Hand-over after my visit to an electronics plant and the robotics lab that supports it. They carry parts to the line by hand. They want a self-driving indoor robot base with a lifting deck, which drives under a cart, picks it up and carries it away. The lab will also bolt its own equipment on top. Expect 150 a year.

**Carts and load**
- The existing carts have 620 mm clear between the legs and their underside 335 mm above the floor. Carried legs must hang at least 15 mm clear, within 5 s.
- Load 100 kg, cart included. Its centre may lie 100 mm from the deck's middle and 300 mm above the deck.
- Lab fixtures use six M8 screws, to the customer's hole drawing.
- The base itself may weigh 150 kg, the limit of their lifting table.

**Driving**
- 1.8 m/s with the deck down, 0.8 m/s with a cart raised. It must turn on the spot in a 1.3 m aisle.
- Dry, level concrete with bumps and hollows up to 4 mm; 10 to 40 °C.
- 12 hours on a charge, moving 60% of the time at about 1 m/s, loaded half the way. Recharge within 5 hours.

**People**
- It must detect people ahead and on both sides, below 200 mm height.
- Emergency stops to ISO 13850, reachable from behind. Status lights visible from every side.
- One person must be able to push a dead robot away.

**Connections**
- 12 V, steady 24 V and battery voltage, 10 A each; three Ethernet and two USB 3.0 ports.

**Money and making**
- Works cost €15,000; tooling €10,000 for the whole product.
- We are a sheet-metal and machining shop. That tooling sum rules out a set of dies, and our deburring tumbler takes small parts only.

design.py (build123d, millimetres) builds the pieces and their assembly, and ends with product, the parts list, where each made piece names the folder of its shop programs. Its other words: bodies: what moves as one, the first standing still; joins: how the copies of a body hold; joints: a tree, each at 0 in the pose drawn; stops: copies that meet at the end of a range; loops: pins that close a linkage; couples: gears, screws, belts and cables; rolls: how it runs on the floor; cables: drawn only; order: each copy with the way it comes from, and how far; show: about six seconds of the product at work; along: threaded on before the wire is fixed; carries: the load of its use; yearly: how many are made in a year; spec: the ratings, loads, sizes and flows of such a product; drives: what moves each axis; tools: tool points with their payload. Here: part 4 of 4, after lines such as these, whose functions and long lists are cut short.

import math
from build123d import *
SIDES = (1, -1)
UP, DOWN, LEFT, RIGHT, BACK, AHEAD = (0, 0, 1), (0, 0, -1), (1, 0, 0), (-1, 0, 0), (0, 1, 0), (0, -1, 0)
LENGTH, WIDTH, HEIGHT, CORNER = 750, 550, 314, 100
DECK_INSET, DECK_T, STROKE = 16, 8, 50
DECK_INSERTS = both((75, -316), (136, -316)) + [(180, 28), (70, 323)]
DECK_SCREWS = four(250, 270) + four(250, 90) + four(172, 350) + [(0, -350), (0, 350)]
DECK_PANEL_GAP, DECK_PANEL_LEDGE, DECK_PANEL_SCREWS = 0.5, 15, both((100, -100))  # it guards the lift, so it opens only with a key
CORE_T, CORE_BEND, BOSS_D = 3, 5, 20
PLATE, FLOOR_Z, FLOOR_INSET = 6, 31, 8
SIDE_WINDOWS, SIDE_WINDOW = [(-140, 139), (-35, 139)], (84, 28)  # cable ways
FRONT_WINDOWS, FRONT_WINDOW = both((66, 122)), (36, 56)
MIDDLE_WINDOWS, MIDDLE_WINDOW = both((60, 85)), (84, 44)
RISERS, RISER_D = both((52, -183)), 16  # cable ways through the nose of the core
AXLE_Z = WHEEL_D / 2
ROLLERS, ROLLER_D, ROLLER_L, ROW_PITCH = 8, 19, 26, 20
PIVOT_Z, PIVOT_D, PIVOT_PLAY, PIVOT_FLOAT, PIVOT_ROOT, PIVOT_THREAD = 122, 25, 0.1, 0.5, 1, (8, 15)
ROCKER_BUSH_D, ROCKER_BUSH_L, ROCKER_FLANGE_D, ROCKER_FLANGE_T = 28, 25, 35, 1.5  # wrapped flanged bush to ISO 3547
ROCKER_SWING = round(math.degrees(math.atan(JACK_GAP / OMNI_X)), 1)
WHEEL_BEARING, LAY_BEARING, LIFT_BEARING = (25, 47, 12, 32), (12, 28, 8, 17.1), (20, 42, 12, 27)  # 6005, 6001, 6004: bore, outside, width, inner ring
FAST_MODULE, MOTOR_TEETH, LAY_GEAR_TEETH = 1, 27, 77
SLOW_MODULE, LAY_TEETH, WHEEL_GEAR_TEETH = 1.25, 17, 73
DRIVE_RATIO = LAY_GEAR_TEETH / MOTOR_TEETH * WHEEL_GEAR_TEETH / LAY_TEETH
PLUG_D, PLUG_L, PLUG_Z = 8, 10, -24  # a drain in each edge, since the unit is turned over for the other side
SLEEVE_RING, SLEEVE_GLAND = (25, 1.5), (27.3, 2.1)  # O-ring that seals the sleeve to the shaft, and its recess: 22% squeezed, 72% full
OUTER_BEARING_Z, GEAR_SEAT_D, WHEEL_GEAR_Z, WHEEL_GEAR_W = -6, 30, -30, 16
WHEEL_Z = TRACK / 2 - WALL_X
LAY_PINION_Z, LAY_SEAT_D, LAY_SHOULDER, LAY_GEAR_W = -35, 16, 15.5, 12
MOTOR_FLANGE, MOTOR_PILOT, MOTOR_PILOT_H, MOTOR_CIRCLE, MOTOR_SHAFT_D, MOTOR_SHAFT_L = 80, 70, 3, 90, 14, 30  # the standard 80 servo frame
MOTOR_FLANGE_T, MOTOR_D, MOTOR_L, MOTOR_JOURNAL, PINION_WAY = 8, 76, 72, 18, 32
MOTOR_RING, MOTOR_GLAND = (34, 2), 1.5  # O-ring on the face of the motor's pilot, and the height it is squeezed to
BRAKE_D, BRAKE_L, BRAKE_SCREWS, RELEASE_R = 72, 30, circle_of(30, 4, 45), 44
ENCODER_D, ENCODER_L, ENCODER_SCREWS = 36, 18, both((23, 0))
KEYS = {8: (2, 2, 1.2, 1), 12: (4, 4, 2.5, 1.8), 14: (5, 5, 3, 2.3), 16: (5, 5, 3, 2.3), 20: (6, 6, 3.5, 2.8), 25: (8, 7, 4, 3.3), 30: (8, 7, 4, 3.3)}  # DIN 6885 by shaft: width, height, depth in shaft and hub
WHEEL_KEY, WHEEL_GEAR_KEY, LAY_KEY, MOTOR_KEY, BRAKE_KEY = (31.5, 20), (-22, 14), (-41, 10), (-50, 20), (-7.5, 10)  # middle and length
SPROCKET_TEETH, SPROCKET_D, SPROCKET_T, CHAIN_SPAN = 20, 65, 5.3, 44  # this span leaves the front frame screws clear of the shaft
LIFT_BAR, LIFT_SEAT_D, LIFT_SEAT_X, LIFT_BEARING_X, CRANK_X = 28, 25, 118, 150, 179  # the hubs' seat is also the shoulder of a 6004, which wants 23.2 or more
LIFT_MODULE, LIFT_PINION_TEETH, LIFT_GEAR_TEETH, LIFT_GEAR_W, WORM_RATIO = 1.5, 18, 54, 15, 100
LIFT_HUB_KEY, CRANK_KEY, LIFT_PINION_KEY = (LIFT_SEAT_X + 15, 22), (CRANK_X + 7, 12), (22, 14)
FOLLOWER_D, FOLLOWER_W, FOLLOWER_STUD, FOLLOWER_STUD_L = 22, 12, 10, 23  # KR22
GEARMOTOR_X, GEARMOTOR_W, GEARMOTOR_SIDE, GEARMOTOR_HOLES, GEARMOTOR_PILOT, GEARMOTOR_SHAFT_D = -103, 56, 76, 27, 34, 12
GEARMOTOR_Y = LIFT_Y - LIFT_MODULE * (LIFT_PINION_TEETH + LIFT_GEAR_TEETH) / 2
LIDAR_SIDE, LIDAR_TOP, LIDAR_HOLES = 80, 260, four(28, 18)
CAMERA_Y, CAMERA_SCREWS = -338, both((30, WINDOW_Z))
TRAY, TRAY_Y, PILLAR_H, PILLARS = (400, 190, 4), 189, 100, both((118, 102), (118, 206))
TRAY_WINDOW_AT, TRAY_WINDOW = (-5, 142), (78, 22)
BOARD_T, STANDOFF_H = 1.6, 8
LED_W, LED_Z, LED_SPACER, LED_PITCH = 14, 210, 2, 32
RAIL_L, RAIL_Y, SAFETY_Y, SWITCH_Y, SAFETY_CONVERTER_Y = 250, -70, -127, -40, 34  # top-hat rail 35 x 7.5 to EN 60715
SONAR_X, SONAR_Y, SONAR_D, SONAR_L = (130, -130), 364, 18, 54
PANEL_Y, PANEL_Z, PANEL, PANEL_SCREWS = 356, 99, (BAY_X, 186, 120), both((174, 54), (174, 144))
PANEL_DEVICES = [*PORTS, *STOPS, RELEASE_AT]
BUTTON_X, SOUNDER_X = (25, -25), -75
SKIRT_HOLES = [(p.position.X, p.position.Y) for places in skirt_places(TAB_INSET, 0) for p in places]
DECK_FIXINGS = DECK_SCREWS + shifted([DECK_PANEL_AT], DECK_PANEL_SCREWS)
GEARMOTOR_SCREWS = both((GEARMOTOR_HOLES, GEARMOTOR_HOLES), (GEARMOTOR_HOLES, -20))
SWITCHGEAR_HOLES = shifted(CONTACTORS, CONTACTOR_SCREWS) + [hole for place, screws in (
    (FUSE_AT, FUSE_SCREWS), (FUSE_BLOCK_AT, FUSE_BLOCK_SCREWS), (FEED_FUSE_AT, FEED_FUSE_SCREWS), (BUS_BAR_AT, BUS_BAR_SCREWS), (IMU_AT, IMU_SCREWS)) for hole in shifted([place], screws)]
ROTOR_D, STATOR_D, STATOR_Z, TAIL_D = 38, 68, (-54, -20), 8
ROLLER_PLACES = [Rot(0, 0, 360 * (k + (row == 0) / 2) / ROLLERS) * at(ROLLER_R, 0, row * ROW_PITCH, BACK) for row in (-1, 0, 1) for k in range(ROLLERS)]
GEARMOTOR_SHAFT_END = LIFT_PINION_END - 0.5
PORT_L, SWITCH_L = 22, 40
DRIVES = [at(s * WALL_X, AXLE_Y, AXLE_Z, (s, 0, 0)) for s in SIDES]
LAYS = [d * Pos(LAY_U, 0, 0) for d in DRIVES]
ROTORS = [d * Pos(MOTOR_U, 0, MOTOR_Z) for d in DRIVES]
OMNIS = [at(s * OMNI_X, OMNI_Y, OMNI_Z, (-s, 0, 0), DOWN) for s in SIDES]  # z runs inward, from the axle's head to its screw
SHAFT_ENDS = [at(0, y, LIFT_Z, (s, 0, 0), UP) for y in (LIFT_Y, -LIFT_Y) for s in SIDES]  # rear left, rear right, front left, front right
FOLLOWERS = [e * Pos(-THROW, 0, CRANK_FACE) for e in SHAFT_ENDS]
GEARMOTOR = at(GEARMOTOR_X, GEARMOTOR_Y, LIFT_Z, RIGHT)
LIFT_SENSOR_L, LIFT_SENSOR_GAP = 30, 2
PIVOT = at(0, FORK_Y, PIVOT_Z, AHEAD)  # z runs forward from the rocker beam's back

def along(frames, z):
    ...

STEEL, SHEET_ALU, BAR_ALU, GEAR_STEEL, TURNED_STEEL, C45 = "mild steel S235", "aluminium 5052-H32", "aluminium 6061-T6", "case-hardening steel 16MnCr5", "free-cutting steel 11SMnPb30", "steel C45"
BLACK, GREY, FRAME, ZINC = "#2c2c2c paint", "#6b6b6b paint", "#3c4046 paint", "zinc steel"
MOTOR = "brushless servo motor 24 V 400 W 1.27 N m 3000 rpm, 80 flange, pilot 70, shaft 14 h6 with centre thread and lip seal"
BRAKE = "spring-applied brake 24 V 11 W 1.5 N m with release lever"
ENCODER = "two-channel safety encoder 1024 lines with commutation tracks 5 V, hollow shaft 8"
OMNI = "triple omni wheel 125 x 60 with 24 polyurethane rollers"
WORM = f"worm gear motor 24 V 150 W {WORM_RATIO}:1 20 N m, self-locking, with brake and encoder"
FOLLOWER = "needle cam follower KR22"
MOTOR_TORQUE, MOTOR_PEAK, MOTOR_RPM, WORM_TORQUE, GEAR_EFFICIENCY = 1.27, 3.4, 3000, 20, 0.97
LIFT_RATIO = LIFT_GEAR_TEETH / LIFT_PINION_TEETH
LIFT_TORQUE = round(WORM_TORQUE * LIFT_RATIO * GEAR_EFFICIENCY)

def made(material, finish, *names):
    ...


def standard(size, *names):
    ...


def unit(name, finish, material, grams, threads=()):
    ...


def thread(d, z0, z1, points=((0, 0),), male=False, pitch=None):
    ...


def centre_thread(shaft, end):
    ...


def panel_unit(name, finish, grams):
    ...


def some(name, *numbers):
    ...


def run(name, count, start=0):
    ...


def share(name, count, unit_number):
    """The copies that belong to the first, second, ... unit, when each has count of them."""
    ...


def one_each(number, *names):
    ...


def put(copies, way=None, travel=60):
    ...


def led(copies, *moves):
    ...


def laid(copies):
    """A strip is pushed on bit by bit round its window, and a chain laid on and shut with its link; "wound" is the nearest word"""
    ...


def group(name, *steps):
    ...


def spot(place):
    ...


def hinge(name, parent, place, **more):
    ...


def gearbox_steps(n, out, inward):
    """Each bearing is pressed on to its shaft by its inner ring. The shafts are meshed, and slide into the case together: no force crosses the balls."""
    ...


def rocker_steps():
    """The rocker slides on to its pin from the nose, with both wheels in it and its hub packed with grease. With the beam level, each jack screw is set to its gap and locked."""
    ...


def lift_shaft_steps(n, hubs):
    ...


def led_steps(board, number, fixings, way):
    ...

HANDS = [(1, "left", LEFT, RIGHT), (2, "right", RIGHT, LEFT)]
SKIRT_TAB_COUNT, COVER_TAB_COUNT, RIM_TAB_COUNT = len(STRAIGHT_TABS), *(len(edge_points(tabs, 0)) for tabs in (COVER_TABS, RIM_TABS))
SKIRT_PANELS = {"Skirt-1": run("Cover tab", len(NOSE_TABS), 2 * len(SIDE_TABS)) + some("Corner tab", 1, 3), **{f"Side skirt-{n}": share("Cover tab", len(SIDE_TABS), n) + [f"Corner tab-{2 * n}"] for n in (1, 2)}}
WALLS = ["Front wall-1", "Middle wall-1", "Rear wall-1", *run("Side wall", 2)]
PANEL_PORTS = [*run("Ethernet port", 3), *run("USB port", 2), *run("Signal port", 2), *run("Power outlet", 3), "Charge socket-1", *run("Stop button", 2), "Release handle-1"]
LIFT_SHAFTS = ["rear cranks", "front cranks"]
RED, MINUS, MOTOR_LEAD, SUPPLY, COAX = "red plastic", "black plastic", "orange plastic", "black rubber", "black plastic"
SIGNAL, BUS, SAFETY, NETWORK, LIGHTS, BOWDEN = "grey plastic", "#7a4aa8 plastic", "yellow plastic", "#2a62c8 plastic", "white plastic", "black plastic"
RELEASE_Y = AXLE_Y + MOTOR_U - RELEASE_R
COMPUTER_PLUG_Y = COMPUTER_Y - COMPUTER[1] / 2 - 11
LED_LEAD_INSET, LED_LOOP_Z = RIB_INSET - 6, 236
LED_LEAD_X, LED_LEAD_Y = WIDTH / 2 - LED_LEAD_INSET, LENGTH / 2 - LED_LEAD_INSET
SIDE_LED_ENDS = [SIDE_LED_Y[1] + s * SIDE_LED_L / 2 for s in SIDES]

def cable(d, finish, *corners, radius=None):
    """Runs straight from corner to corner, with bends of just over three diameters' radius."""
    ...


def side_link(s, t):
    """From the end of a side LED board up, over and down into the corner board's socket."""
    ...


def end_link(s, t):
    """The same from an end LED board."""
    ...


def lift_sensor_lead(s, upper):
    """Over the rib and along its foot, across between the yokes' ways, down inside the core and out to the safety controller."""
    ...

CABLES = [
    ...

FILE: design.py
    cable(4.5, RED, (60, 134.5, 174), (20, 134.5, 174), (20, 134.5, 112), (52, 124, 104), (52, 124, 87)),  # left amplifier plus
    cable(4.5, RED, (60, 140, 174), (20, 140, 174), (20, 140, 110), (-20, 124, 110), (-20, 124, 87)),  # lift amplifier plus
    cable(4.5, RED, (60, 145.5, 174), (20, 145.5, 174), (20, 145.5, 116), (-92, 124, 116), (-92, 124, 87)),  # right amplifier plus
    cable(4.5, MINUS, (-26, 114, 170), (4, 114, 170), (4, 152, 132), (4, 124, 104), (64, 124, 104), (64, 124, 87)),  # left amplifier minus
    cable(4.5, MINUS, (-48, 120, 172), (-48, 136, 172), (-8, 136, 132), (-8, 136, 106), (-8, 124, 94), (-8, 124, 87)),  # lift amplifier minus
    cable(4.5, MINUS, (-56, 120, 172), (-56, 142, 172), (-30, 142, 146), (-62, 142, 114), (-80, 124, 114), (-80, 124, 87)),  # right amplifier minus
    cable(3, RED, (78, 174, 157), (78, 174, 174), (120, 174, 174), (120, 146, 174), (108, 146, 174)),  # precharge
    cable(7, SUPPLY, (42, 334, 102), (42, 292, 102), (10, 260, 102), (10, 136, 102), (10, 136, 194), (10, 50, 194), (10, 50, 172)),  # charge socket
    cable(6, SUPPLY, (66, 224, 161), (66, 224, 182), (106, 224, 182), (106, 264, 182), (106, 312, 134), (72, 312, 100), (72, 334, 100)),  # raw outlet
    cable(6, SUPPLY, (-4, 224, 161), (-4, 224, 184), (26, 194, 184), (134, 194, 184), (134, 86, 184), (180, 70, 144), (180, -116, 144), (236, -116, 144), (236, -116, 123)),  # 12 V converter
    cable(6, SUPPLY, (8, 224, 161), (8, 224, 184), (31, 201, 184), (141, 201, 184), (141, 96, 184), (141, 80, 168), (180, 80, 124), (180, -12, 124), (200, -12, 144), (236, -12, 144), (236, -12, 123)),  # 24 V converter
    cable(6, SUPPLY, (236, -132, 123), (236, -132, 146), (236, -44, 146), (236, -30, 132), (180, 26, 132), (180, 90, 132), (144, 90, 132), (42, 192, 132), (42, 334, 132)),  # 12 V outlet
    cable(6, SUPPLY, (236, -28, 123), (236, -28, 138), (236, -14, 152), (220, 2, 152), (206, 2, 138), (178, 2, 138), (178, 70, 138), (204, 96, 138), (204, 300, 138), (144, 300, 138), (72, 300, 66), (72, 334, 66)),  # 24 V outlet
    cable(5, SUPPLY, (50, 224, 157), (50, 224, 178), (66, 208, 178), (148, 208, 182), (148, 76, 182), (148, 76, 138), (178, 76, 108), (178, -194, 108), (70, -194, 108), (70, -350, 108), (88, -350, 90), (88, -350, 62), (88, COMPUTER_PLUG_Y, 62)),  # computer supply and power switch
    cable(4, SUPPLY, (-16, 224, 161), (-16, 224, 168), (-16, 214, 178), (-142, 88, 178), (-182, 88, 138), (-182, 4, 138), (-246, 4, 138), (-246, 44, 138), (-246, 44, 124)),  # safety converter
    cable(4, SUPPLY, (-258, 20, 124), (-258, 20, 144), (-258, -168, 144), (-258, -168, 124)),  # safety controller supply
    cable(4, SUPPLY, (-6, 174, 157), (-6, 174, 184), (-92, 174, 184), (-92, 174, 144), (-182, 174, 144), (-182, -60, 144), (-246, -60, 144), (-246, -60, 124)),  # switch supply
    cable(4, SUPPLY, (-20, 174, 157), (-20, 174, 174), (-84, 174, 174), (-92, 166, 174), (-112, 166, 174), (-112, 166, 156)),  # interface board supply
    cable(3, SIGNAL, (36, 174, 157), (36, 174, 172), (74, 212, 172), (74, 274, 172), (24, 324, 172), (24, 332, 180), (24, 336, 180)),  # power button
    # Drives
    cable(9, MOTOR_LEAD, (56, 178, 87), (56, 178, 120), (112, 234, 120), (112, 249, 120)),  # left motor
    cable(9, MOTOR_LEAD, (-88, 178, 87), (-88, 178, 120), (-112, 232, 120), (-112, 249, 120)),  # right motor
    cable(6, MOTOR_LEAD, (-16, 178, 87), (-16, 178, 128), (12, 146, 128), (12, 146, 206), (12, GEARMOTOR_Y - 150, 206), (-8, GEARMOTOR_Y - 150, 226), (-33, GEARMOTOR_Y - 150, 226)),  # lift motor
    cable(4, SIGNAL, (90, 178, 85), (90, 178, 102), (90, 224, 102), (32, 224, 102), (32, 252, 102)),  # left encoder
    cable(4, SIGNAL, (-54, 178, 85), (-54, 178, 102), (-32, 200, 102), (-32, 252, 102)),  # right encoder
    cable(4, SIGNAL, (18, 178, 85), (18, 178, 122), (-10, 150, 122), (-10, 150, 198), (-10, GEARMOTOR_Y - 203, 198), (-10, GEARMOTOR_Y - 203, 226), (-46, GEARMOTOR_Y - 203, 226)),  # lift encoder
    cable(4, SUPPLY, (48, 152, 85), (48, 152, 110), (28, 172, 110), (28, 298, 110), (28, 298, 78), (42, 298, 78)),  # left brake
    cable(4, SUPPLY, (-96, 152, 85), (-96, 152, 106), (-24, 224, 106), (-24, 270, 106), (-24, 298, 78), (-42, 298, 78)),  # right brake
    cable(4, SUPPLY, (-24, 152, 85), (-24, 152, 102), (-24, 74, 102), (-24, 74, 226), (-24, GEARMOTOR_Y - 180, 226), (-38, GEARMOTOR_Y - 180, 226)),  # lift brake
    cable(4, BUS, (-52, 152, 85), (-52, 152, 100), (-8, 152, 100), (20, 124, 100), (20, 124, 85)),  # drive bus, right to lift amplifier
    cable(4, BUS, (20, 152, 85), (20, 152, 102), (92, 152, 102), (92, 124, 102), (92, 124, 85)),  # drive bus, lift to left amplifier
    cable(4, BUS, (66, COMPUTER_PLUG_Y, 62), (66, -350, 62), (66, -350, 102), (66, -190, 102), (178, -190, 102), (178, 74, 102), (-52, 74, 102), (-52, 124, 102), (-52, 124, 85)),  # drive bus from the computer
    *[cable(5, BOWDEN, (s * 42, RELEASE_Y, AXLE_Z), (s * 5, RELEASE_Y, AXLE_Z), (s * 5, 300, 97), (s * 5, PANEL_Y - SWITCH_L, 97), radius=35) for s in SIDES],  # Bowden cables, from the brakes' levers to the release handle
    # Stop circuit
    cable(5, SAFETY, (-246, -104, 124), (-246, -104, 140), (-178, -104, 140), (-178, 86, 140), (68, 86, 140), (68, 124, 102), (68, 152, 102), (68, 152, 85)),  # left amplifier's safety lead
    cable(5, SAFETY, (-256, -104, 124), (-256, -104, 140), (-216, -64, 140), (-178, -64, 102), (-178, 76, 102), (-76, 76, 102), (-76, 152, 102), (-76, 152, 85)),  # right amplifier's safety lead
    cable(5, SAFETY, (-256, -112, 124), (-256, -112, 150), (-180, -112, 150), (-180, 74, 150), (-158, 74, 128), (-82, 74, 128), (-4, 152, 128), (-4, 152, 85)),  # lift amplifier's safety lead
    cable(3, SAFETY, (-246, -112, 124), (-246, -112, 136), (-178, -112, 136), (-178, 82, 136), (-170, 90, 136), (-136, 90, 170), (-26, 200, 170), (-26, 200, 157)),  # precharge start
    cable(4, SAFETY, (-246, -120, 124), (-246, -120, 146), (-178, -120, 146), (-178, 84, 146), (148, 84, 146), (148, 190, 146), (148, 218, 174), (169, 218, 174)),  # first contactor coil
    cable(4, SAFETY, (-246, -128, 124), (-246, -128, 142), (-178, -128, 142), (-178, -114, 128), (-178, 74, 128), (-132, 74, 174), (198, 74, 174), (198, 138, 174), (183, 138, 174)),  # second contactor coil
    cable(4, SAFETY, (-246, -136, 124), (-246, -136, 138), (-204, -136, 138), (-182, -136, 116), (-182, 68, 116), (-204, 68, 138), (-204, 300, 138), (108, 300, 138), (108, 316, 138)),  # left stop button
    cable(4, SAFETY, (-246, -144, 124), (-246, -144, 138), (-208, -144, 138), (-178, -144, 108), (-178, 78, 108), (-120, 78, 166), (-120, 270, 166), (-108, 282, 166), (-108, 310, 138), (-108, 316, 138)),  # right stop button
    cable(3, SAFETY, (-246, -96, 124), (-246, -96, 134), (-246, -76, 134), (-184, -14, 134), (-184, 26, 134), (-174, 36, 134), (-174, 82, 180), (-174, 184, 180), (-26, 332, 180), (-26, 336, 180)),  # reset
    cable(4, SAFETY, (-246, -152, 124), (-246, -152, 138), (-206, -152, 138), (-206, -94, 80), (-178, -66, 80), (-178, 78, 80), (-38, 78, 80), (-38, 206, 80), (-38, 220, 66), (0, 258, 66), (0, 334, 66)),  # stop extension port
    cable(3, SAFETY, (-256, -124, 124), (-256, -124, 134), (-208, -124, 134), (-182, -124, 108), (-182, 78, 108), (-76, 78, 108), (-60, 78, 92), (22, 160, 92), (22, 310, 92), (42, 330, 92), (42, 334, 92)),  # charge pilot
    cable(3, SAFETY, (-256, -132, 124), (-256, -132, 134), (-214, -132, 134), (-178, -132, 98), (-178, 74, 98), (-56, 74, 98), (-56, 210, 98), (0, 266, 98), (0, 274, 106), (0, 316, 106)),  # release contact
    cable(5, SAFETY, (-246, -160, 124), (-246, -160, 144), (-218, -160, 144), (-198, -180, 144), (-50, -180, 144), (-50, -180, 220), (4, -234, 220), (4, -246, 220)),  # lidar supply, outputs and field inputs
    cable(5, NETWORK, (-236, -88, 124), (-236, -88, 140), (-236, -56, 140), (-236, -56, 124)),  # safety controller's network
    *[cable(3, SAFETY, *lift_sensor_lead(s, upper)) for s in SIDES for upper in (0, 1)],  # lift sensors
    # Sensors, network, fans and lights
    cable(5, NETWORK, (-246, -50, 124), (-246, -50, 144), (-200, -50, 144), (-180, -50, 124), (-180, -168, 124), (-180, -186, 142), (-50, -186, 142), (-50, -186, 220), (-4, -234, 220), (-4, -246, 220)),  # lidar data
    cable(5, NETWORK, (-246, -40, 124), (-246, -40, 146), (-180, -40, 146), (-180, -142, 146), (-180, -184, 104), (-80, -184, 104), (-80, -240, 104), (-88, -352, 104), (-88, -352, 62), (-88, COMPUTER_PLUG_Y, 62)),  # computer network
    cable(5, NETWORK, (-256, -14, 124), (-256, -14, 144), (-200, -14, 144), (-182, -14, 126), (-182, 70, 126), (-200, 70, 144), (-200, 70, 180), (-222, 48, 180), (-222, 35, 180)),  # service port
    cable(5, NETWORK, (-246, -30, 124), (-246, -30, 150), (-198, -30, 150), (-180, -30, 132), (-180, 92, 132), (-142, 92, 132), (-42, 192, 132), (-42, 334, 132)),  # Ethernet port 1
    cable(5, NETWORK, (-246, -20, 124), (-246, -20, 140), (-216, -20, 140), (-200, -20, 156), (-180, 0, 156), (-180, 106, 156), (-98, 106, 156), (-98, 318, 156), (-42, 318, 100), (-42, 334, 100)),  # Ethernet port 2
    cable(5, NETWORK, (-246, -10, 124), (-246, -10, 140), (-208, -10, 140), (-180, -10, 112), (-180, 64, 112), (-180, 82, 130), (-106, 82, 130), (-106, 312, 130), (-42, 312, 66), (-42, 334, 66)),  # Ethernet port 3
    cable(4, SIGNAL, (-66, COMPUTER_PLUG_Y, 62), (-66, -350, 62), (-66, -350, 98), (-66, -174, 98), (-182, -174, 98), (-182, 78, 98), (-72, 78, 98), (-72, 228, 98), (-72, 228, 130), (-72, 314, 130), (-72, 314, 102), (-72, 334, 102)),  # USB port 1
    cable(4, SIGNAL, (-44, COMPUTER_PLUG_Y, 62), (-44, -352, 62), (-72, -352, 62), (-72, -352, 100), (-72, -180, 100), (-152, -180, 100), (-160, -180, 92), (-180, -180, 92), (-180, 78, 92), (-72, 78, 92), (-72, 222, 92), (-20, 222, 92), (-20, 316, 92), (-50, 316, 92), (-72, 316, 70), (-72, 334, 70)),  # USB port 2
    cable(4, SIGNAL, (0, COMPUTER_PLUG_Y, 62), (0, -348, 62), (0, -348, 113)),  # stereo camera
    cable(4, BUS, (44, COMPUTER_PLUG_Y, 62), (44, -358, 62), (-74, -358, 62), (-74, -358, 104), (-74, -184, 104), (-162, -184, 104), (-180, -184, 86), (-180, 78, 86), (-194, 78, 100), (-194, 78, 174), (-194, 122, 174), (-150, 122, 174), (-150, 122, 156)),  # interface bus
    cable(4, BUS, (-40, 50, 172), (-40, 50, 186), (-112, 122, 186), (-122, 122, 176), (-122, 122, 156)),  # battery management and thermistor
    cable(3, SIGNAL, (-112, 146, 156), (-112, 146, 178), (-112, 168, 178), (-88, 168, 178), (-76, 156, 178), (-76, 156, 161)),  # inertial unit
    cable(3, SIGNAL, (-122, 186, 156), (-122, 186, 180), (-122, 298, 180), (130, 298, 180), (130, 310, 180)),  # left sonar
    cable(3, SIGNAL, (-178, 186, 156), (-178, 186, 180), (-130, 234, 180), (-130, 310, 180)),  # right sonar
    cable(3, SIGNAL, (-164, 186, 156), (-164, 186, 186), (-164, 220, 186), (SOUNDER_X, 309, 186), (SOUNDER_X, 324, 180), (SOUNDER_X, 336, 180)),  # sounder
    cable(3, SUPPLY, (64, 174, 157), (64, 174, 184), (120, 230, 184), (120, 308, 184), (120, 308, 96), (120, 335, 96)),  # left fan
    cable(3, SUPPLY, (8, 174, 157), (8, 174, 170), (-10, 192, 170), (-112, 192, 170), (-112, 294, 170), (-120, 302, 160), (-120, 302, 96), (-120, 335, 96)),  # right fan
    cable(3, COAX, (22, COMPUTER_PLUG_Y, 62), (22, -346, 62), (22, -346, 98), (54, -346, 98), (54, -188, 98), (54, -188, 214), (54, -240, 214), (132, -240, 214), (132, -264, 219), (212, -264, 219), (212, -274, 209), (212, -280, 209)),  # left antenna
    cable(3, COAX, (-22, COMPUTER_PLUG_Y, 62), (-22, -346, 62), (-22, -346, 98), (-56, -346, 98), (-56, -210, 98), (-56, -210, 148), (-56, -186, 148), (-56, -186, 218), (-56, -240, 218), (-132, -240, 218), (-132, -264, 219), (-212, -264, 219), (-212, -274, 209), (-212, -280, 209)),  # right antenna
    cable(3, SIGNAL, (-136, 186, 156), (-136, 186, 172), (-136, 290, 172), (-116, 290, 152), (42, 290, 152), (42, 318, 124), (42, 318, 66), (42, 334, 66)),  # light control port
    cable(2.5, LIGHTS, (-136, 122, 156), (-136, 122, 190), (-86, 172, 190), (-86, 274, 190), (-86, 274, LED_LOOP_Z), (-130, LED_LEAD_Y, LED_LOOP_Z), *end_link(-1, 1)[2::-1]),  # lights back
    cable(2.5, LIGHTS, (-188, 168, 156), (-188, 168, 190), (-90, 200, 190), (-90, 274, 190), (-90, 274, LED_LOOP_Z), (-130, 324, LED_LOOP_Z), *end_link(-1, 1)[3:]),  # lights out
    *[cable(2.5, LIGHTS, *[(s * LED_LEAD_X, t * SIDE_LED_ENDS[1], LED_Z) for t in SIDES]) for s in SIDES],  # from side board to side board
    *[cable(2.5, LIGHTS, *side_link(s, t)) for s in SIDES for t in SIDES],  # from the sides to the corners
    *[cable(2.5, LIGHTS, *end_link(s, t)) for s, t in ((1, 1), (1, -1), (-1, -1))],  # from the ends to the corners; the ring begins and ends at the fourth
]

product = {
    "name": "Indoor mobile robot base",
    "yearly": 150,
    "pieces": {
        **made(STEEL, FRAME, "Floor plate", "Side wall", "Front wall", "Middle wall", "Rear wall", "Well wall", "Post", "Battery stop", "Jack lug", "Skid", "Upper plate", "Side rib", "End rib"),
        **made("structural steel S355", FRAME, "Pivot pin"),
        **made(SHEET_ALU, FRAME, "Carrier", "Apron"),
        **made(STEEL, GREY, "Slot floor", "Core front", "Core rear", "Core boss"),
        **made(STEEL, ZINC, "Fork", "Rocker beam", "Rocker hub", "End washer", "Motor pinion washer", "Lift pinion washer", "Gearmotor mount", "Lidar bracket", "Camera bracket", "Battery clamp"),
        **made(SHEET_ALU, "aluminium", "Tray"),
        **made(STEEL, BLACK, "Port panel"),
        **made(SHEET_ALU, BLACK, "Skirt", "Side skirt", "Upper cover", "Cover tab", "Corner tab", "Rim tab"),
        **made("aluminium 6063-T6", "#d0d0d0 paint", "Rim"),
        **made("acrylic", "#f4f4f4 plastic", "Side band", "End band"),
        **made(BAR_ALU, "#8a8a8a paint", "Deck", "Deck panel"),
        **made(BAR_ALU, "aluminium", "Gear case", "Gear lid", "Wheel hub", "Bearing block", "Guide housing", "Heat spreader", "Bezel"),
        **made(GEAR_STEEL, "steel", "Wheel gear", "Lay gear", "Layshaft", "Motor pinion"),
        **made(GEAR_STEEL, "blackened steel", "Lift gear", "Lift pinion"),
        **made("alloy steel 42CrMo4", "steel", "Wheel shaft"),
        **made(C45, "blackened steel", "Lift shaft", "Sprocket", "Crank", "Yoke", "Omni axle"),
        **made(TURNED_STEEL, "blackened steel", "Deck insert", "Omni spacer", "Omni tube", "Lift spacer"),
        **made("stainless steel 420", "stainless steel", "Seal sleeve"),
        **made("hardened shaft steel", "steel", "Guide post"),
        **made("phosphor bronze", "bronze", "Guide bush"),
        **made("TPU", "#5a5a5a plastic", "Tyre"),
        **made("rubber NBR", "black rubber", "Deck seat", "Battery pad"),
        **made("card", "card", "Lid gasket"),
        **made("FR4", "green plastic", "Power board", "Interface board", "Side LED board", "End LED board", "Corner LED board"),
        **standard("ISO4762 M8x55", "Frame screw"), **standard("ISO4762 M8x20", "Case screw"), **standard("ISO7380 M8x16", "Axle screw"), **standard("ISO4017 M8x16", "Omni axle screw", "Pivot screw"),
        **standard("ISO4017 M6x20", "Jack screw"), **standard("ISO4032 M6", "Jack nut"), **standard("ISO4762 M5x16", "Motor pinion screw"), **standard("ORING {}x{}".format(*SLEEVE_RING), "Sleeve O-ring"),
        **standard("ISO4762 M6x20", "Block screw"), **standard("ISO7089 M6", "Block washer"), **standard("ISO4762 M6x14", "Gearmotor screw", "Strap screw"), **standard("ISO4762 M6x12", "Mount screw"),
        **standard("ISO4762 M6x8", "Clamp screw"), **standard("ISO10642 M6x16", "Carrier screw"), **standard(f"ISO4026 M{PLUG_D}x{PLUG_L}", "Grease plug"), **standard("ORING {}x{}".format(*MOTOR_RING), "Motor O-ring"),
        **standard("ISO4762 M5x25", "Cover screw"), **standard("ISO4762 M5x20", "Lid screw", "Motor screw"), **standard("ISO4762 M5x14", "Housing screw"), **standard("ISO4762 M5x12", "Tray screw"),
        **standard("ISO4017 M5x10", "Skirt screw"), **standard("ISO4026 M5x6", "Crank set screw", "Hub set screw"),
        **standard("ISO4762 M4x30", "Brake screw"), **standard("ISO4762 M4x16", "Amplifier screw"), **standard("ISO4762 M4x12", "Rim screw", "Lift pinion screw"), **standard("ISO4762 M4x10", "Converter screw"),
        **standard("ISO4762 M4x8", "Lidar screw", "Camera screw", "Computer screw", "Switchgear screw"), **standard("ISO10642 M4x16", "Deck screw"),
        **standard("ISO7380 M4x35", "Fan screw"), **standard("ISO7380 M4x8", "Panel screw"), **standard("ISO7380 M4x6", "Rail screw"),
        **standard("ISO4762 M3x8", "Encoder screw"), **standard("ISO4762 M3x6", "Board screw"), **standard("ISO7380 M3x8", "LED screw"), **standard("ISO7380 M3x12", "Corner LED screw"),
        **standard("ISO2338 5x16", "Dowel"), **standard("ISO4035 M10x1", "Follower nut"), **standard("ISO4035 M8x1", "Lift sensor nut"),
        **standard("BEARING 6005", "Wheel bearing inner", "Wheel bearing outer"), **standard("BEARING 6004", "Lift bearing inner", "Lift bearing outer"),
        **standard("BEARING 6001", "Lay bearing inner", "Lay bearing outer", "Omni bearing inner", "Omni bearing outer"),
        **{name: unit(f"parallel key DIN 6885 A {KEYS[d][0]}x{KEYS[d][1]}x{length}", "steel", C45, round(KEYS[d][0] * KEYS[d][1] * length / 140, 1)) for name, d, (_, length) in (
            ("Wheel key", WHEEL_BEARING[0], WHEEL_KEY), ("Wheel gear key", GEAR_SEAT_D, WHEEL_GEAR_KEY), ("Lay key", LAY_SEAT_D, LAY_KEY), ("Motor key", MOTOR_SHAFT_D, MOTOR_KEY), ("Brake key", TAIL_D, BRAKE_KEY),
            ("Hub key", LIFT_SEAT_D, LIFT_HUB_KEY), ("Crank key", LIFT_BEARING[0], CRANK_KEY), ("Lift pinion key", GEARMOTOR_SHAFT_D, LIFT_PINION_KEY))},
        "Motor housing": unit(MOTOR, "black paint", "aluminium", 480, thread(4, -MOTOR_L, 8 - MOTOR_L, BRAKE_SCREWS)),
        "Motor stator": unit(MOTOR, "copper", "steel", 780),
        "Motor rotor": unit(MOTOR, "steel", "steel", 440, centre_thread(MOTOR_SHAFT_D, MOTOR_SHAFT_L)),
        "Brake": unit(BRAKE, ZINC, "steel", 700, thread(3, -BRAKE_L, 7 - BRAKE_L, ENCODER_SCREWS)),
        "Brake disc": unit(BRAKE, "dark grey plastic", "steel", 50),
        "Encoder": unit(ENCODER, "black plastic", "PC", 30),
        "Encoder disc": unit(ENCODER, "aluminium", "aluminium", 5),
        "Lip seal": unit("radial shaft seal DIN 3760 AS 30x42x7", "black rubber", "rubber NBR", 9),
        "Rocker bush": unit(f"wrapped bronze flanged bush ISO 3547 {PIVOT_D}x{ROCKER_BUSH_D}x{ROCKER_BUSH_L} with grease pockets", "bronze", "phosphor bronze", 30),
        "Omni frame": unit(OMNI, "dark grey plastic", "PA6-GF30", 420),
        "Omni roller": unit(OMNI, "grey plastic", "TPU", 8),
        "Drain strap": unit("static drain strap 14 x 3, conductive rubber, with a brass eye", "black rubber", "rubber", 12),
        "Lift motor": unit(WORM, "grey paint", "aluminium", 2700, thread(6, 0, -12, [(x, -y) for x, y in GEARMOTOR_SCREWS])),
        "Lift motor shaft": unit(WORM, "steel", "steel", 500, centre_thread(GEARMOTOR_SHAFT_D, GEARMOTOR_SHAFT_END)),
        "Chain": unit(f"roller chain 06B-1, {2 * CHAIN_SPAN + SPROCKET_TEETH} links", "blackened steel", "steel", 410),
        "Follower stud": unit(FOLLOWER, "steel", "steel", 26, thread(FOLLOWER_STUD, 11 - FOLLOWER_STUD_L - 0.5, -FOLLOWER_STUD_L, male=True, pitch=1)),
        "Follower roller": unit(FOLLOWER, "steel", "steel", 18),
        "Lift sensor": unit("inductive sensor M8x1 24 V PNP, range 4", "nickel", "brass", 12, thread(8, 0, -LIFT_SENSOR_L, male=True, pitch=1)),
        "Pane": unit("window disc 27 x 2, coated", "#55565a glass", "glass", 3),
        "Lidar": unit("safety lidar 270 degrees 24 V 6 W, 80 x 80 x 95, two OSSD outputs, eight field sets chosen by inputs", "#1c1c1c plastic", "aluminium", 800, thread(4, LIDAR_TOP, LIDAR_TOP - 9, LIDAR_HOLES)),
        "Stereo camera": unit("stereo camera, base 120, USB 3 5 V 2 W", "#303034 paint", "aluminium", 170, thread(4, 0, 9, [(x, 0) for x, _ in CAMERA_SCREWS])),
        "Sonar": unit("ultrasonic sensor M18x1 24 V 0.6 W", "nickel", "brass", 45, thread(SONAR_D, 0, -SONAR_L, male=True, pitch=1)),
        "Sonar nut": unit("sensor nut M18x1", "nickel", "brass", 8, thread(SONAR_D, 0, 4, pitch=1)),
        "Inertial unit": unit("inertial measuring unit 5 V 0.5 W", "orange paint", "aluminium", 25),
        "Antenna": unit("Wi-Fi puck antenna 2.4 and 5 GHz, self-adhesive", "black plastic", "ABS", 12),
        "Battery": unit("lithium-ion battery 24 V 60 Ah, 100 A, 200 A for 2 s, with protection board (BMS), thermistor and a switched 15 A charge input fused at 20 A", "#1f5fb8 paint", "steel", 16000),
        "Computer": unit("fanless computer 9-36 V 25 W with Wi-Fi, CAN, remote power switch and running contact", "#8d9298 paint", "aluminium", 1600),
        "Amplifier": unit("servo amplifier 24 V 25 A, 60 A for 2 s, CAN, safe torque off, safe stop 1, safe brake output 2 A", "#24476b paint", "aluminium", 330),
        "Tray pillar": unit(f"hexagon spacer M5 x {PILLAR_H}, stud and thread", ZINC, "steel", 42, thread(5, 0, -6, male=True) + thread(5, PILLAR_H, PILLAR_H - 11)),
        "Board standoff": unit(f"hexagon spacer M3 x {STANDOFF_H}, stud and thread", "brass", "brass", 1.5, thread(3, 0, -4, male=True) + thread(3, STANDOFF_H, STANDOFF_H - 6.6)),
        **{name: unit(f"edge strip for {t} mm plate, {2 * sum(size)} long", "black rubber", "rubber EPDM", round(sum(size) / 20)) for name, size, t in (
            ("Side edging", SIDE_WINDOW, PLATE), ("Front edging", FRONT_WINDOW, PLATE), ("Middle edging", MIDDLE_WINDOW, PLATE), ("Front tray edging", TRAY_WINDOW, TRAY[2]))},
        **{name: unit(f"grommet {RISER_D} for {t} mm plate", "black rubber", "rubber EPDM", 2) for name, t in (("Lower grommet", CORE_T), ("Upper grommet", PLATE))},
        "Band sleeve": unit("spacer sleeve 5.3 x 8 x 15", ZINC, "steel", 3),
        "LED spacer": unit("nylon spacer 3.2 x 6 x 2", "white plastic", "PA6", 0.05),
        "Corner LED spacer": unit("nylon spacer 3.2 x 6 x 6", "white plastic", "PA6", 0.15),
        "Main fuse": unit("fuse holder with slow fuse 100 A 58 V", "black plastic", "PA6", 70),
        "Feed fuse": unit("fuse holder with fuse 40 A 58 V", "black plastic", "PA6", 50),
        "Fuse block": unit("fuse block 125 A with blade fuses 40, 40, 15 and 2 A 58 V", "#a02820 plastic", "PA6", 130),
        "Contactor": unit("contactor 100 A, 200 A for 10 s, coil 24 V 1.5 W with economiser, suppressor and mirror contact", "#d8d4c8 plastic", "PA6", 190),
        "Bus bar": unit("covered bus bar 150 A, six terminals", "black plastic", "brass", 90),
        "Converter 12 V": unit("DC converter 19-32 V to 12 V, limited to 10 A, proof against shorts", "aluminium", "aluminium", 380),
        "Converter 24 V": unit("DC converter 19-32 V to 24 V, limited to 10 A, proof against shorts", "aluminium", "aluminium", 380),
        "Safety converter": unit("DC converter 19-32 V to 24 V 2.5 A, rail clip", "#9a9ea4 plastic", "PC", 200),
        "Rail": unit(f"top-hat rail 35 x 7.5 x {RAIL_L}", ZINC, "steel", 70),
        "Safety controller": unit("safety controller 24 V 4 W, two channels, 20 safe inputs, speed monitor, Ethernet, rail clip", "#e8c020 plastic", "PC", 350),
        "Network switch": unit("Ethernet switch 8 ports 24 V 4 W, rail clip", "#4a6a8a paint", "steel", 300),
        "Fan": unit("fan 60 x 25 24 V 2 W", "black plastic", "PBT-GF30", 60),
        "Fan filter": unit("fan filter 60 with snap-on guard", "black plastic", "ABS", 10),
        "Ethernet port": panel_unit("RJ45 bulkhead socket M22", "black plastic", 15),
        "USB port": panel_unit("USB 3.0 A bulkhead socket M22", "#2a4a9a plastic", 14),
        "Signal port": panel_unit("signal socket M22, 5 poles, keyed", "nickel", 18),
        "Power outlet": panel_unit("power socket M22, 2 poles, 10 A, keyed", "black plastic", 16),
        "Charge socket": panel_unit("charge socket M22, two poles of 20 A and two pilot poles, keyed", "#2a7a3a plastic", 18),
        "Stop button": panel_unit("emergency stop button 22 mm, mushroom 40, twist to unlatch, two opening contacts", "red plastic", 45),
        "Release handle": panel_unit("pull handle M22 with twist lock, two Bowden cables and an opening contact", "yellow plastic", 60),
        "Push button": panel_unit("lit push button 22 mm 24 V", "stainless steel", 25),
        "Sounder": panel_unit("piezo sounder 22 mm 24 V 20 mA 85 dB", "black plastic", 15),
        "Isolator": unit("battery isolator switch 100 A, 500 A for 10 s", "red plastic", "PA6", 120, thread(22, 10, 0, male=True, pitch=1)),
        "Panel nut": unit("panel nut M22x1", "nickel", "brass", 5, thread(22, 0, 4, pitch=1)),
    },
    "bodies": {
        "chassis": [],
        **{f"{hand} wheel": [*one_each(n, "Wheel shaft", "Wheel gear", "Wheel gear key", "Seal sleeve", "Sleeve O-ring", "Wheel key", "Wheel hub", "Tyre", "End washer", "Axle screw"), *share("Wheel bearing inner", 2, n)] for n, hand, *_ in HANDS},
        **{f"{hand} layshaft": [*one_each(n, "Layshaft", "Lay gear", "Lay key"), *share("Lay bearing inner", 2, n)] for n, hand, *_ in HANDS},
        **{f"{hand} rotor": one_each(n, "Motor rotor", "Motor pinion", "Motor pinion washer", "Motor pinion screw", "Motor key", "Brake key", "Brake disc", "Encoder disc") for n, hand, *_ in HANDS},
        "rocker": ["Rocker beam-1", "Rocker hub-1", *run("Omni bearing inner", 4), *run("End washer", 2, 2),
                   *(copy for piece in ("Rocker bush", "Fork", "Omni axle", "Omni tube", "Omni spacer", "Omni axle screw") for copy in run(piece, 2))],
        **{f"{hand} omni": [f"Omni frame-{n}", *share("Omni bearing outer", 2, n)] for n, hand, *_ in HANDS},
        **{f"roller {k}": [f"Omni roller-{k}"] for k in range(1, 6 * ROLLERS + 1)},
        **{name: [f"Lift shaft-{n}", f"Sprocket-{n}", *more, *(copy for piece in ("Lift bearing inner", "Lift spacer", "Crank", "Crank key", "Crank set screw", "Follower stud", "Follower nut") for copy in share(piece, 2, n))]
           for n, name, more in zip((1, 2), LIFT_SHAFTS, (["Lift gear-1", *run("Hub key", 2), *run("Hub set screw", 2)], one_each(3, "Hub key", "Hub set screw")))},
        **{f"follower {k}": [f"Follower roller-{k}"] for k in range(1, 5)},
        "lift pinion": one_each(1, "Lift motor shaft", "Lift pinion", "Lift pinion key", "Lift pinion washer", "Lift pinion screw"),
        "deck": ["Deck-1", "Deck panel-1", "Carrier-1", "Apron-1", *run("Yoke", 4), *run("Guide post", 4), *run("Carrier screw", 12), *run("Deck insert", len(DECK_INSERTS)), *run("Deck screw", len(DECK_FIXINGS))],
    },

    "joins": [
        # MIG fillets on the steel frames, TIG on the aluminium carrier and skins
        *[[piece, "Floor plate-1", "weld"] for piece in WALLS + run("Well wall", 4) + run("Post", 6) + run("Battery stop", 6) + run("Skid", 2)],
        *[[piece, f"Side wall-{n}", "weld"] for n in (1, 2) for piece in share("Well wall", 2, n)],
        *[[wall, side, "weld"] for wall in WALLS[:3] for side in WALLS[3:]],
        *[[f"Post-{k}", wall, "weld"] for k, wall in enumerate(["Front wall-1", "Side wall-1", "Side wall-1", "Front wall-1", "Side wall-2", "Side wall-2"], 1)],
        *[[piece, "Slot floor-1", "weld"] for piece in ["Core front-1", "Core rear-1", *run("Core boss", 6)]], ["Core front-1", "Core rear-1", "weld"],
        *[[rib, "Upper plate-1", "weld"] for rib in run("Side rib", 2) + run("End rib", 4)],
        ["Apron-1", "Carrier-1", "weld"],
        *[join for n in (1, 2) for join in ([f"Jack lug-{n}", "Front wall-1", "weld"], [f"Fork-{n}", "Rocker beam-1", "weld"], [f"Rocker bush-{n}", "Rocker hub-1", "press"])],
        ["Rocker hub-1", "Rocker beam-1", "weld"], *[["Pivot pin-1", piece, "weld"] for piece in ["Front wall-1", *some("Post", 1, 4)]],
        *[[piece, panel, "weld"] for panel, tabs in SKIRT_PANELS.items() for piece in tabs],
        *[[piece, "Upper cover-1", "weld"] for piece in run("Cover tab", COVER_TAB_COUNT, SKIRT_TAB_COUNT) + run("Rim tab", RIM_TAB_COUNT)],
        *[join for n in (1, 2) for join in (
            [f"Bezel-{n}", "Skirt-1", "glue"], [f"Pane-{n}", f"Bezel-{n}", "glue"], [f"Antenna-{n}", "Upper plate-1", "glue"], [f"Tyre-{n}", f"Wheel hub-{n}", "overmould"],
            *([*one_each(n, part, seat_of), "press"] for part, seat_of in (("Wheel gear", "Wheel shaft"), ("Lay gear", "Layshaft"), ("Lip seal", "Gear case"))),
            *([*one_each(n, part, "Motor rotor"), "glue"] for part in ("Brake disc", "Encoder disc")),  # retaining compound
            *([piece, f"Gear case-{n}", "press"] for piece in share("Dowel", 2, n)),
            *([piece, f"{host}-{n}", "press"] for name, host in (("Wheel bearing inner", "Wheel shaft"), ("Lay bearing inner", "Layshaft"), ("Lift bearing inner", "Lift shaft"), ("Omni bearing outer", "Omni frame")) for piece in share(name, 2, n)))],
        *[join for k in range(1, 5) for join in ([f"Guide bush-{k}", f"Guide housing-{k}", "press"], [f"Deck seat-{k}", f"Guide housing-{k}", "glue"])],
        *[[pad, "Floor plate-1", "glue"] for pad in run("Battery pad", 4)],
        *[[piece, "Deck-1", "press"] for piece in run("Deck insert", len(DECK_INSERTS))],
        *[[module, "Rail-1", "clamp"] for module in one_each(1, "Safety controller", "Network switch", "Safety converter")],  # by their own sprung rail clips
    ],
    "joints": [
        hinge("rocker", "chassis", PIVOT, range=[-ROCKER_SWING, ROCKER_SWING]),
        *[joint for n, hand, *_ in HANDS for joint in (
            *(hinge(f"{hand} {name}", "chassis", place[n - 1], axis=LEFT) for name, place in (("wheel", along(DRIVES, WHEEL_Z)), ("layshaft", LAYS), ("rotor", ROTORS))),
            hinge(f"{hand} omni", "rocker", OMNIS[n - 1], axis=LEFT),
            *(hinge(f"roller {k}", f"{hand} omni", OMNIS[n - 1] * place) for k, place in enumerate(ROLLER_PLACES, 3 * ROLLERS * (n - 1) + 1)))],
        hinge("rear cranks", "chassis", SHAFT_ENDS[0], range=[0, 180]),
        hinge("front cranks", "chassis", SHAFT_ENDS[2]),
        hinge("lift pinion", "chassis", GEARMOTOR, axis=LEFT),
        *[hinge(f"follower {k + 1}", LIFT_SHAFTS[k // 2], place) for k, place in enumerate(FOLLOWERS)],
        {"name": "lift", "type": "slide", "on": "chassis", "moves": "deck", "at": (0, 0, HEIGHT), "axis": UP, "range": [0, STROKE]},
    ],
    "stops": [{"joint": "rocker", "at": s * ROCKER_SWING, "between": ["Rocker beam-1", f"Jack screw-{n}"]} for n, s in enumerate(SIDES, 1)],
    "loops": [{"between": ["deck", "follower 1"], "type": "slot", "at": spot(FOLLOWERS[0] * Pos(0, 0, 7)), "axis": LEFT, "along": BACK}],
    "couples": [
        *[couple for n, hand, *_ in HANDS for couple in (
            {"follows": f"{hand} layshaft", "drive": f"{hand} wheel", "ratio": -WHEEL_GEAR_TEETH / LAY_TEETH, "between": one_each(n, "Layshaft", "Wheel gear")},
            {"follows": f"{hand} rotor", "drive": f"{hand} layshaft", "ratio": -LAY_GEAR_TEETH / MOTOR_TEETH, "between": one_each(n, "Motor pinion", "Lay gear")})],
        {"follows": "lift pinion", "drive": "rear cranks", "ratio": -LIFT_RATIO, "between": ["Lift pinion-1", "Lift gear-1"]},
        {"follows": "front cranks", "drive": "rear cranks", "between": ["Sprocket-2", "Sprocket-1"], "belt": "Chain-1"},
    ],
    "drives": [
        *[{"joint": f"{hand} wheel", "by": one_each(n, "Motor stator", "Motor rotor"), "rated": round(MOTOR_TORQUE * DRIVE_RATIO * GEAR_EFFICIENCY ** 2), "peak": round(MOTOR_PEAK * DRIVE_RATIO * GEAR_EFFICIENCY ** 2),
           "speed": round(6 * MOTOR_RPM / DRIVE_RATIO), "brake": True} for n, hand, *_ in HANDS],
        {"joint": "rear cranks", "by": ["Lift motor-1", "Lift motor shaft-1"], "rated": LIFT_TORQUE, "peak": round(1.5 * LIFT_TORQUE),
         "speed": round(6 * MOTOR_RPM / WORM_RATIO / LIFT_RATIO), "brake": True},
    ],
    "tools": [{"on": "Deck-1", "at": (0, 0, HEIGHT), "payload_kg": 100}],
    "carries": [{"on": ["Deck-1"], "newtons": 981}],
    "rolls": {"along": AHEAD, "wheels": [*([f"{hand} wheel", f"Tyre-{n}"] for n, hand, *_ in HANDS), *([f"{hand} omni", *share("Omni roller", 3 * ROLLERS, n)] for n, hand, *_ in HANDS)]},
    # Rails
    #   Battery, 24 V 60 Ah, 100 A and 200 A for 2 s: battery > main fuse (100 A, slow) > isolator, on 16 mm2; the return is the minus bar.
    #     Both wheels at their peak take 105 A, for under a second, and the power board 35 A at most.
    #   Drive bus, 24 V 100 A: isolator > two contactors in series > fuse block > left and right amplifier (40 A each) and lift amplifier (15 A), on 6 mm2.
    #     It is precharged through 47 ohms on the power board, whose thin lead has the block's 2 A fuse.
    #   Power board, 24 V 35 A: isolator > feed fuse (40 A) > 6 mm2 > screw terminals. Live with the isolator: raw outlet (10 A) and computer (3 A).
    #     Behind its relay: 12 V converter (10 A), 24 V converter (15 A), safety converter (5 A) and controls (3 A).
    #   12 V 10 A and steady 24 V 10 A, each from its own converter, which limits the current: the user's outlet of that voltage and nothing else.
    #   Safety supply, steady 24 V 2.5 A, from the safety converter: safety controller, and through it lidar, lift sensors, contactor coils, the amplifiers' logic and the brakes.
    #   Controls, 24 V 3 A, on contacts of 3 A: fans, network switch, the power button's lamp and, behind a 1.5 A fuse for its contacts of 2 A, the interface board.
    #     The sonars, the light port and the sounder each have their own resettable 0.2 A fuse on that board, so an overload or a short outside takes nothing else with it.
    #   5 V 2 A, from the interface board: its controller, the inertial unit and the ring of ten LED boards, fed from both ends, whose 72 LEDs are held to 1.7 A.
    #     The camera and the encoders take 5 V from their ports.
    #   Charging, 15 A for 4 h: charge socket > 2.5 mm2 > the battery's own charge input and its 20 A fuse, ahead of the isolator. The battery switches that input on only
    #     when a charger closes the pilot, so the socket is dead without one; it charges with the isolator off, and no charger feeds the rails past it.
    # Drivers and inputs; each cable carries its own return, but for the single red and black cores
    #   Left and right motor (25 A, 60 A for 2 s, on 3 x 4 mm2) and lift motor (8 A, held to 15 A, on 3 x 1 mm2): each its amplifier, cables "left motor", "right motor", "lift motor".
    #   Their encoders, which also commutate: the same amplifiers, cables "left encoder", "right encoder", "lift encoder". The computer commands them over the "drive bus".
    #   Their brakes (0.46 A to lift, 0.23 A to hold): each on its own amplifier's safe brake output, which switches both poles, tests both switches and quenches the coil at 48 V;
    #     cables "left brake", "right brake", "lift brake". An axis that stands, faults or loses its supply sets its own brake.
    #   Each amplifier's "safety lead" brings its logic's 24 V and the two channels of safe stop and torque off, and takes both channels of its encoder to the safety controller.
    #   "Lift sensors": two for each end of the stroke, one on either side, as two-channel inputs of the safety controller, which also sees that they change in turn at every lift.
    #   Lidar: its two outputs go to the safety controller, which picks its field from the wheels' speeds and the deck's place.
    #     Deck down: the body's fields, long at 2 m/s, and narrow between a cart's legs at 0.3 m/s. Deck up: fields as wide as the cart, with its legs cut out, and 1 m/s at most.
    #     Between the ends, or if two channels differ: the wheels are held at a safe standstill.
    #     A field that is entered gives a stop by the motors, watched by the speed monitor; the contactors stay in, and the robot goes on when the field is clear.
    #   Stop buttons and stop extension: two-channel inputs of the safety controller, each by the cable of its name. Every stop is a ramp, of 1.5 m/s2 forward and 1 m/s2 in reverse.
    #     After a button's ramp, or at once if the speed does not fall, torque goes off, the brakes fall and both contactors drop ("first" and "second contactor coil").
    #     The right push button, which the safety controller lights, resets it by cable "reset".
    #   "Charge pilot" and "release contact": the safety controller keeps the drives off while a charger is plugged in or the release handle is out.
    #   The left push button works the computer's remote switch through the power board ("power button", "computer supply and power switch"); the computer's running
    #     contact holds the board's relay in, so everything but the raw outlet goes off with it.
    #   Sonars, light port, inertial unit and battery management: inputs of the interface board, each by the cable of its name.
    #   "Sounder", which warns before the robot starts, reverses or lifts: an output of the interface board.
    #   Fans: outlets of the power board, cables "left fan", "right fan"; they blow in through their filters, and the air leaves by the floor's openings.
    #   Lidar data, safety controller and ports: network switch. Stereo camera, USB ports and antennas: computer.
    #   On the power and the interface board, only sockets with the same pin-out take the same plug. Both of the interface board's CAN sockets have a TVS array.
    # Energy: standing, 63 W (computer 25, lidar 6, amplifiers' logic 6, safety controller, switch, fans and lights 4 each, contactors 3, converters' losses 3, other sensors 4).
    #   Driving at 1 m/s, laden half the way, adds 50 W and 6 W for two brakes; at 60% of the time, and with the lift, the mean is 100 W. Twelve hours take 83% of 1440 Wh.
    # Stability: only two skids, 15 off the floor, lie behind the drive axle, so the deck is no step, and the payload's centre stays within 100 of the deck's middle and 300 above it. That load tips it
    #   at 2.6 m/s2. The amplifiers hold starting and stopping from reverse to 1 m/s2 and reversing to 0.3 m/s, and the spring brakes alone give that load 2.1 m/s2.
    #   The four wheels are unsprung. The chassis stands on three points, the two drive wheels and the rocker's pivot, so a twisted floor takes no load off a drive wheel.
    #   The lidar's fields are long enough for a stop on one wheel, at 0.75 m/s2.
    "cables": CABLES,
    # Service, with the robot on its wheels or a block under the one that is changed. In the tail's bay: stop buttons, isolator, ports, fan filters, and the handle that frees
    # both wheel brakes to push the robot away. Under the deck panel: every fuse and the battery's plugs. Behind a side skirt, whose five screws take a ring spanner under its
    # edge: a wheel, its gearbox's filler, and the converters, or safety controller and switch. Behind the nose's skirt: the rocker and its jack screws, and the front wheels,
    # whose axles draw outward. With the deck off: the lift. The upper tier, unplugged at its devices, lifts off after six screws, and then the core; that bares tray and
    # drives, and the battery lifts out by its grips once its two clamps are off.
    "order": [
        # Welded frames and skins
        group("chassis", put("Floor plate-1"), put(run("Side wall", 2), UP, 140), put(WALLS[:3], UP, 140), put("Pivot pin-1", AHEAD), put(run("Post", 6), UP, 140),
              put(run("Well wall", 4) + run("Battery stop", 6), UP, 140), put(run("Jack lug", 2), AHEAD, 30), put(run("Skid", 2), DOWN)),
        group("core", put("Slot floor-1"), put(run("Core boss", 6), UP), put("Core front-1", UP), put("Core rear-1", UP), put(run("Lower grommet", 2), DOWN, 20),
              put(run("Push button", 2), BACK), put(run("Panel nut", 2, len(PANEL_DEVICES) + 1), AHEAD, 30), put("Ethernet port-4", AHEAD), put(f"Panel nut-{len(PANEL_DEVICES) + 4}", BACK, 30),
              put("Sounder-1", BACK), put(f"Panel nut-{len(PANEL_DEVICES) + 5}", AHEAD, 30),
              put(run("Sonar nut", 2, 2), UP), put(run("Sonar", 2), BACK, 70), put(run("Sonar nut", 2), BACK)),
        group("upper frame", put("Upper plate-1"), put(run("Side rib", 2) + run("End rib", 4), UP), put(run("Upper grommet", 2), UP, 20)),
        group("carrier", put("Carrier-1"), put("Apron-1", DOWN, 70), put(run("Guide post", 4), DOWN), put(run("Carrier screw", 4), UP)),
        group("skirt", put("Skirt-1"), put(SKIRT_PANELS["Skirt-1"], DOWN), put(run("Bezel", 2), BACK, 20), put(run("Pane", 2), BACK, 20)),
        *[group(f"{hand} skirt", put(f"Side skirt-{n}"), put(SKIRT_PANELS[f"Side skirt-{n}"], DOWN)) for n, hand, *_ in HANDS],
        group("cover", put("Upper cover-1"), put(run("Cover tab", COVER_TAB_COUNT, SKIRT_TAB_COUNT), DOWN), put(run("Rim tab", RIM_TAB_COUNT), UP), put("Rim-1", UP), put(run("Rim screw", RIM_TAB_COUNT), DOWN, 90)),
        # Lower tier
        put("@chassis"), laid(run("Side edging", 4) + run("Front edging", 2) + run("Middle edging", 2)), put("Drain strap-1", DOWN), put("Strap screw-1", DOWN),
        *[step for n, _, out, inward in HANDS for step in gearbox_steps(n, out, inward)],
        *[step for n, _, _, inward in HANDS for step in (led(f"@motor {n}", (42 * inward[0], 0, 0), (0, 0, 140)), led(share("Motor screw", 4, n), (143 * inward[0], 0, 0), (0, 0, 140)))],
        put("Heat spreader-1", UP, 140), put(run("Amplifier", 3), UP, 140), put(run("Amplifier screw", 6), UP, 140), put(run("Tray pillar", 4), UP, 140),
        put(["Converter 12 V-1", "Converter 24 V-1"], LEFT), put(run("Converter screw", 4), LEFT),
        group("rail", put("Rail-1"), put("Safety converter-1", AHEAD, 255), put("Network switch-1", AHEAD, 205), put("Safety controller-1", AHEAD, 125)), put("@rail", RIGHT), put(run("Rail screw", 2), RIGHT),
        *rocker_steps(),
        led("Computer-1", (0, 0, 2), (0, -150, 0)), put(run("Computer screw", 4), UP, 140),
        group("camera", put("Camera bracket-1"), put("Stereo camera-1", AHEAD), put(run("Camera screw", 2), BACK, 30)), put("@camera", UP), put(run("Camera screw", 4, 2), AHEAD),
        put(run("Fan", 2), BACK), put(run("Fan filter", 2), BACK), put(run("Fan screw", 8), BACK),
        group("ports", put("Port panel-1"), put(PANEL_PORTS, BACK), put(run("Panel nut", len(PANEL_DEVICES)), AHEAD, 50), put("Isolator-1", AHEAD), put(f"Panel nut-{len(PANEL_DEVICES) + 1}", BACK)),
        put("@ports", BACK), put(run("Panel screw", 4), BACK),
        put(run("Battery pad", 4), UP, 140), put("Battery-1", UP, 140), put(run("Battery clamp", 2), UP, 140), put(run("Clamp screw", 4), UP, 140),
        group("tray", put("Tray-1"), laid("Front tray edging-1"), put([*one_each(1, "Main fuse", "Fuse block", "Feed fuse", "Bus bar", "Inertial unit"), *run("Contactor", 2)], UP), put(run("Switchgear screw", len(SWITCHGEAR_HOLES)), UP),
              put(run("Board standoff", 8), UP), put(["Power board-1", "Interface board-1"], UP), put(run("Board screw", 8), UP)),
        put("@tray", UP), put(run("Tray screw", 4), UP),
        # Core and upper tier
        put("@core", UP), put("@upper frame", UP), put(run("Frame screw", 6), UP, 80),
        group("lidar", put("Lidar bracket-1"), put("Lidar-1", DOWN, 70), put(run("Lidar screw", 4), UP)), put("@lidar", UP, 80), put(run("Lidar screw", 4, 4), UP, 80), put(run("Antenna", 2), UP),
        *[step for k, way in enumerate((LEFT, LEFT, RIGHT, RIGHT)) for step in led_steps("Side LED board", k + 1, range(3 * k + 1, 3 * k + 4), way)],
        *[step for k, way in enumerate((BACK, AHEAD)) for step in led_steps("End LED board", k + 1, range(4 * k + 13, 4 * k + 17), way)],
        group("gearmotor", put(["Lift motor-1", "Lift motor shaft-1"]), put("Gearmotor mount-1", RIGHT), put(run("Gearmotor screw", 4), RIGHT), put("Lift pinion key-1", BACK, 20),
              put("Lift pinion-1", RIGHT), put("Lift pinion washer-1", RIGHT), put("Lift pinion screw-1", RIGHT)),
        put("@gearmotor", UP, 110), put(run("Mount screw", 2), UP, 100),
        *lift_shaft_steps(1, ["Sprocket-1", "Lift gear-1"]), *lift_shaft_steps(2, ["Sprocket-2", None]), laid("Chain-1"),
        *[group(f"guide {k}", put(f"Guide housing-{k}"), put(f"Guide bush-{k}", UP), put(f"Deck seat-{k}", UP)) for k in range(1, 5)],
        *[put(f"@guide {k}", UP, 100) for k in range(1, 5)], put(run("Housing screw", 16), UP, 100),
        *[step for n, _, out, inward in HANDS for step in (put(share("Lift sensor nut", 2, n), inward, 10), put(share("Lift sensor", 2, n), out), put(share("Lift sensor nut", 2, n + 2), out))],
        put(run("Side band", 2), UP, 100), put(run("End band", 2), UP, 100), put(run("Band sleeve", COVER_TAB_COUNT), UP, 100),
        put(run("Corner LED spacer", 8), UP, 100), put(run("Corner LED board", 4), UP, 100), put(run("Corner LED screw", 8), UP, 100), put("@cover", UP, 100), put(run("Cover screw", COVER_TAB_COUNT), UP, 100),
        # Deck and skirt. The carrier is set on its seats; each yoke is let down through a window, pushed along on to its follower up to the tang, and held by its finger while it is screwed
        put("@carrier", UP, 110), *[step for k, t in enumerate((1, 1, -1, -1), 1) for step in (led(f"Yoke-{k}", (0, -108 * t, 0), (0, 0, 110)), put(run("Carrier screw", 2, 2 + 2 * k), UP))],
        group("deck", put("Deck-1"), put(run("Deck insert", len(DECK_INSERTS)), DOWN)), put("@deck", UP), put(run("Deck screw", len(DECK_SCREWS)), UP),
        put("Deck panel-1", UP), put(run("Deck screw", len(DECK_PANEL_SCREWS), len(DECK_SCREWS)), UP),  # after the battery's plugs are mated through the opening, with the isolator off
        put("@skirt", AHEAD, 120), *[led(f"@{hand} skirt", (0, 15, 0), (120 * out[0], 0, 0)) for _, hand, out, _ in HANDS], put(run("Skirt screw", len(SKIRT_HOLES)), DOWN, 15),
    ],
    "show": [{"move": {"roll": 400}, "seconds": 1.5}, {"move": {"rear cranks": 180}, "seconds": 2}, {"move": {"roll": 0}, "seconds": 1.5}, {"move": {"rear cranks": 0}, "seconds": 2}],
    "spec": {"size": [WIDTH, LENGTH, HEIGHT], "grams": 128000, "volts": 24, "watts": 100, "run_hours": 12,
             "work": [{"drive": "rear cranks", "by": "motor", "out": "lift", "travel": STROKE, "newtons": 981, "rated": 1000 * LIFT_TORQUE}]},
}
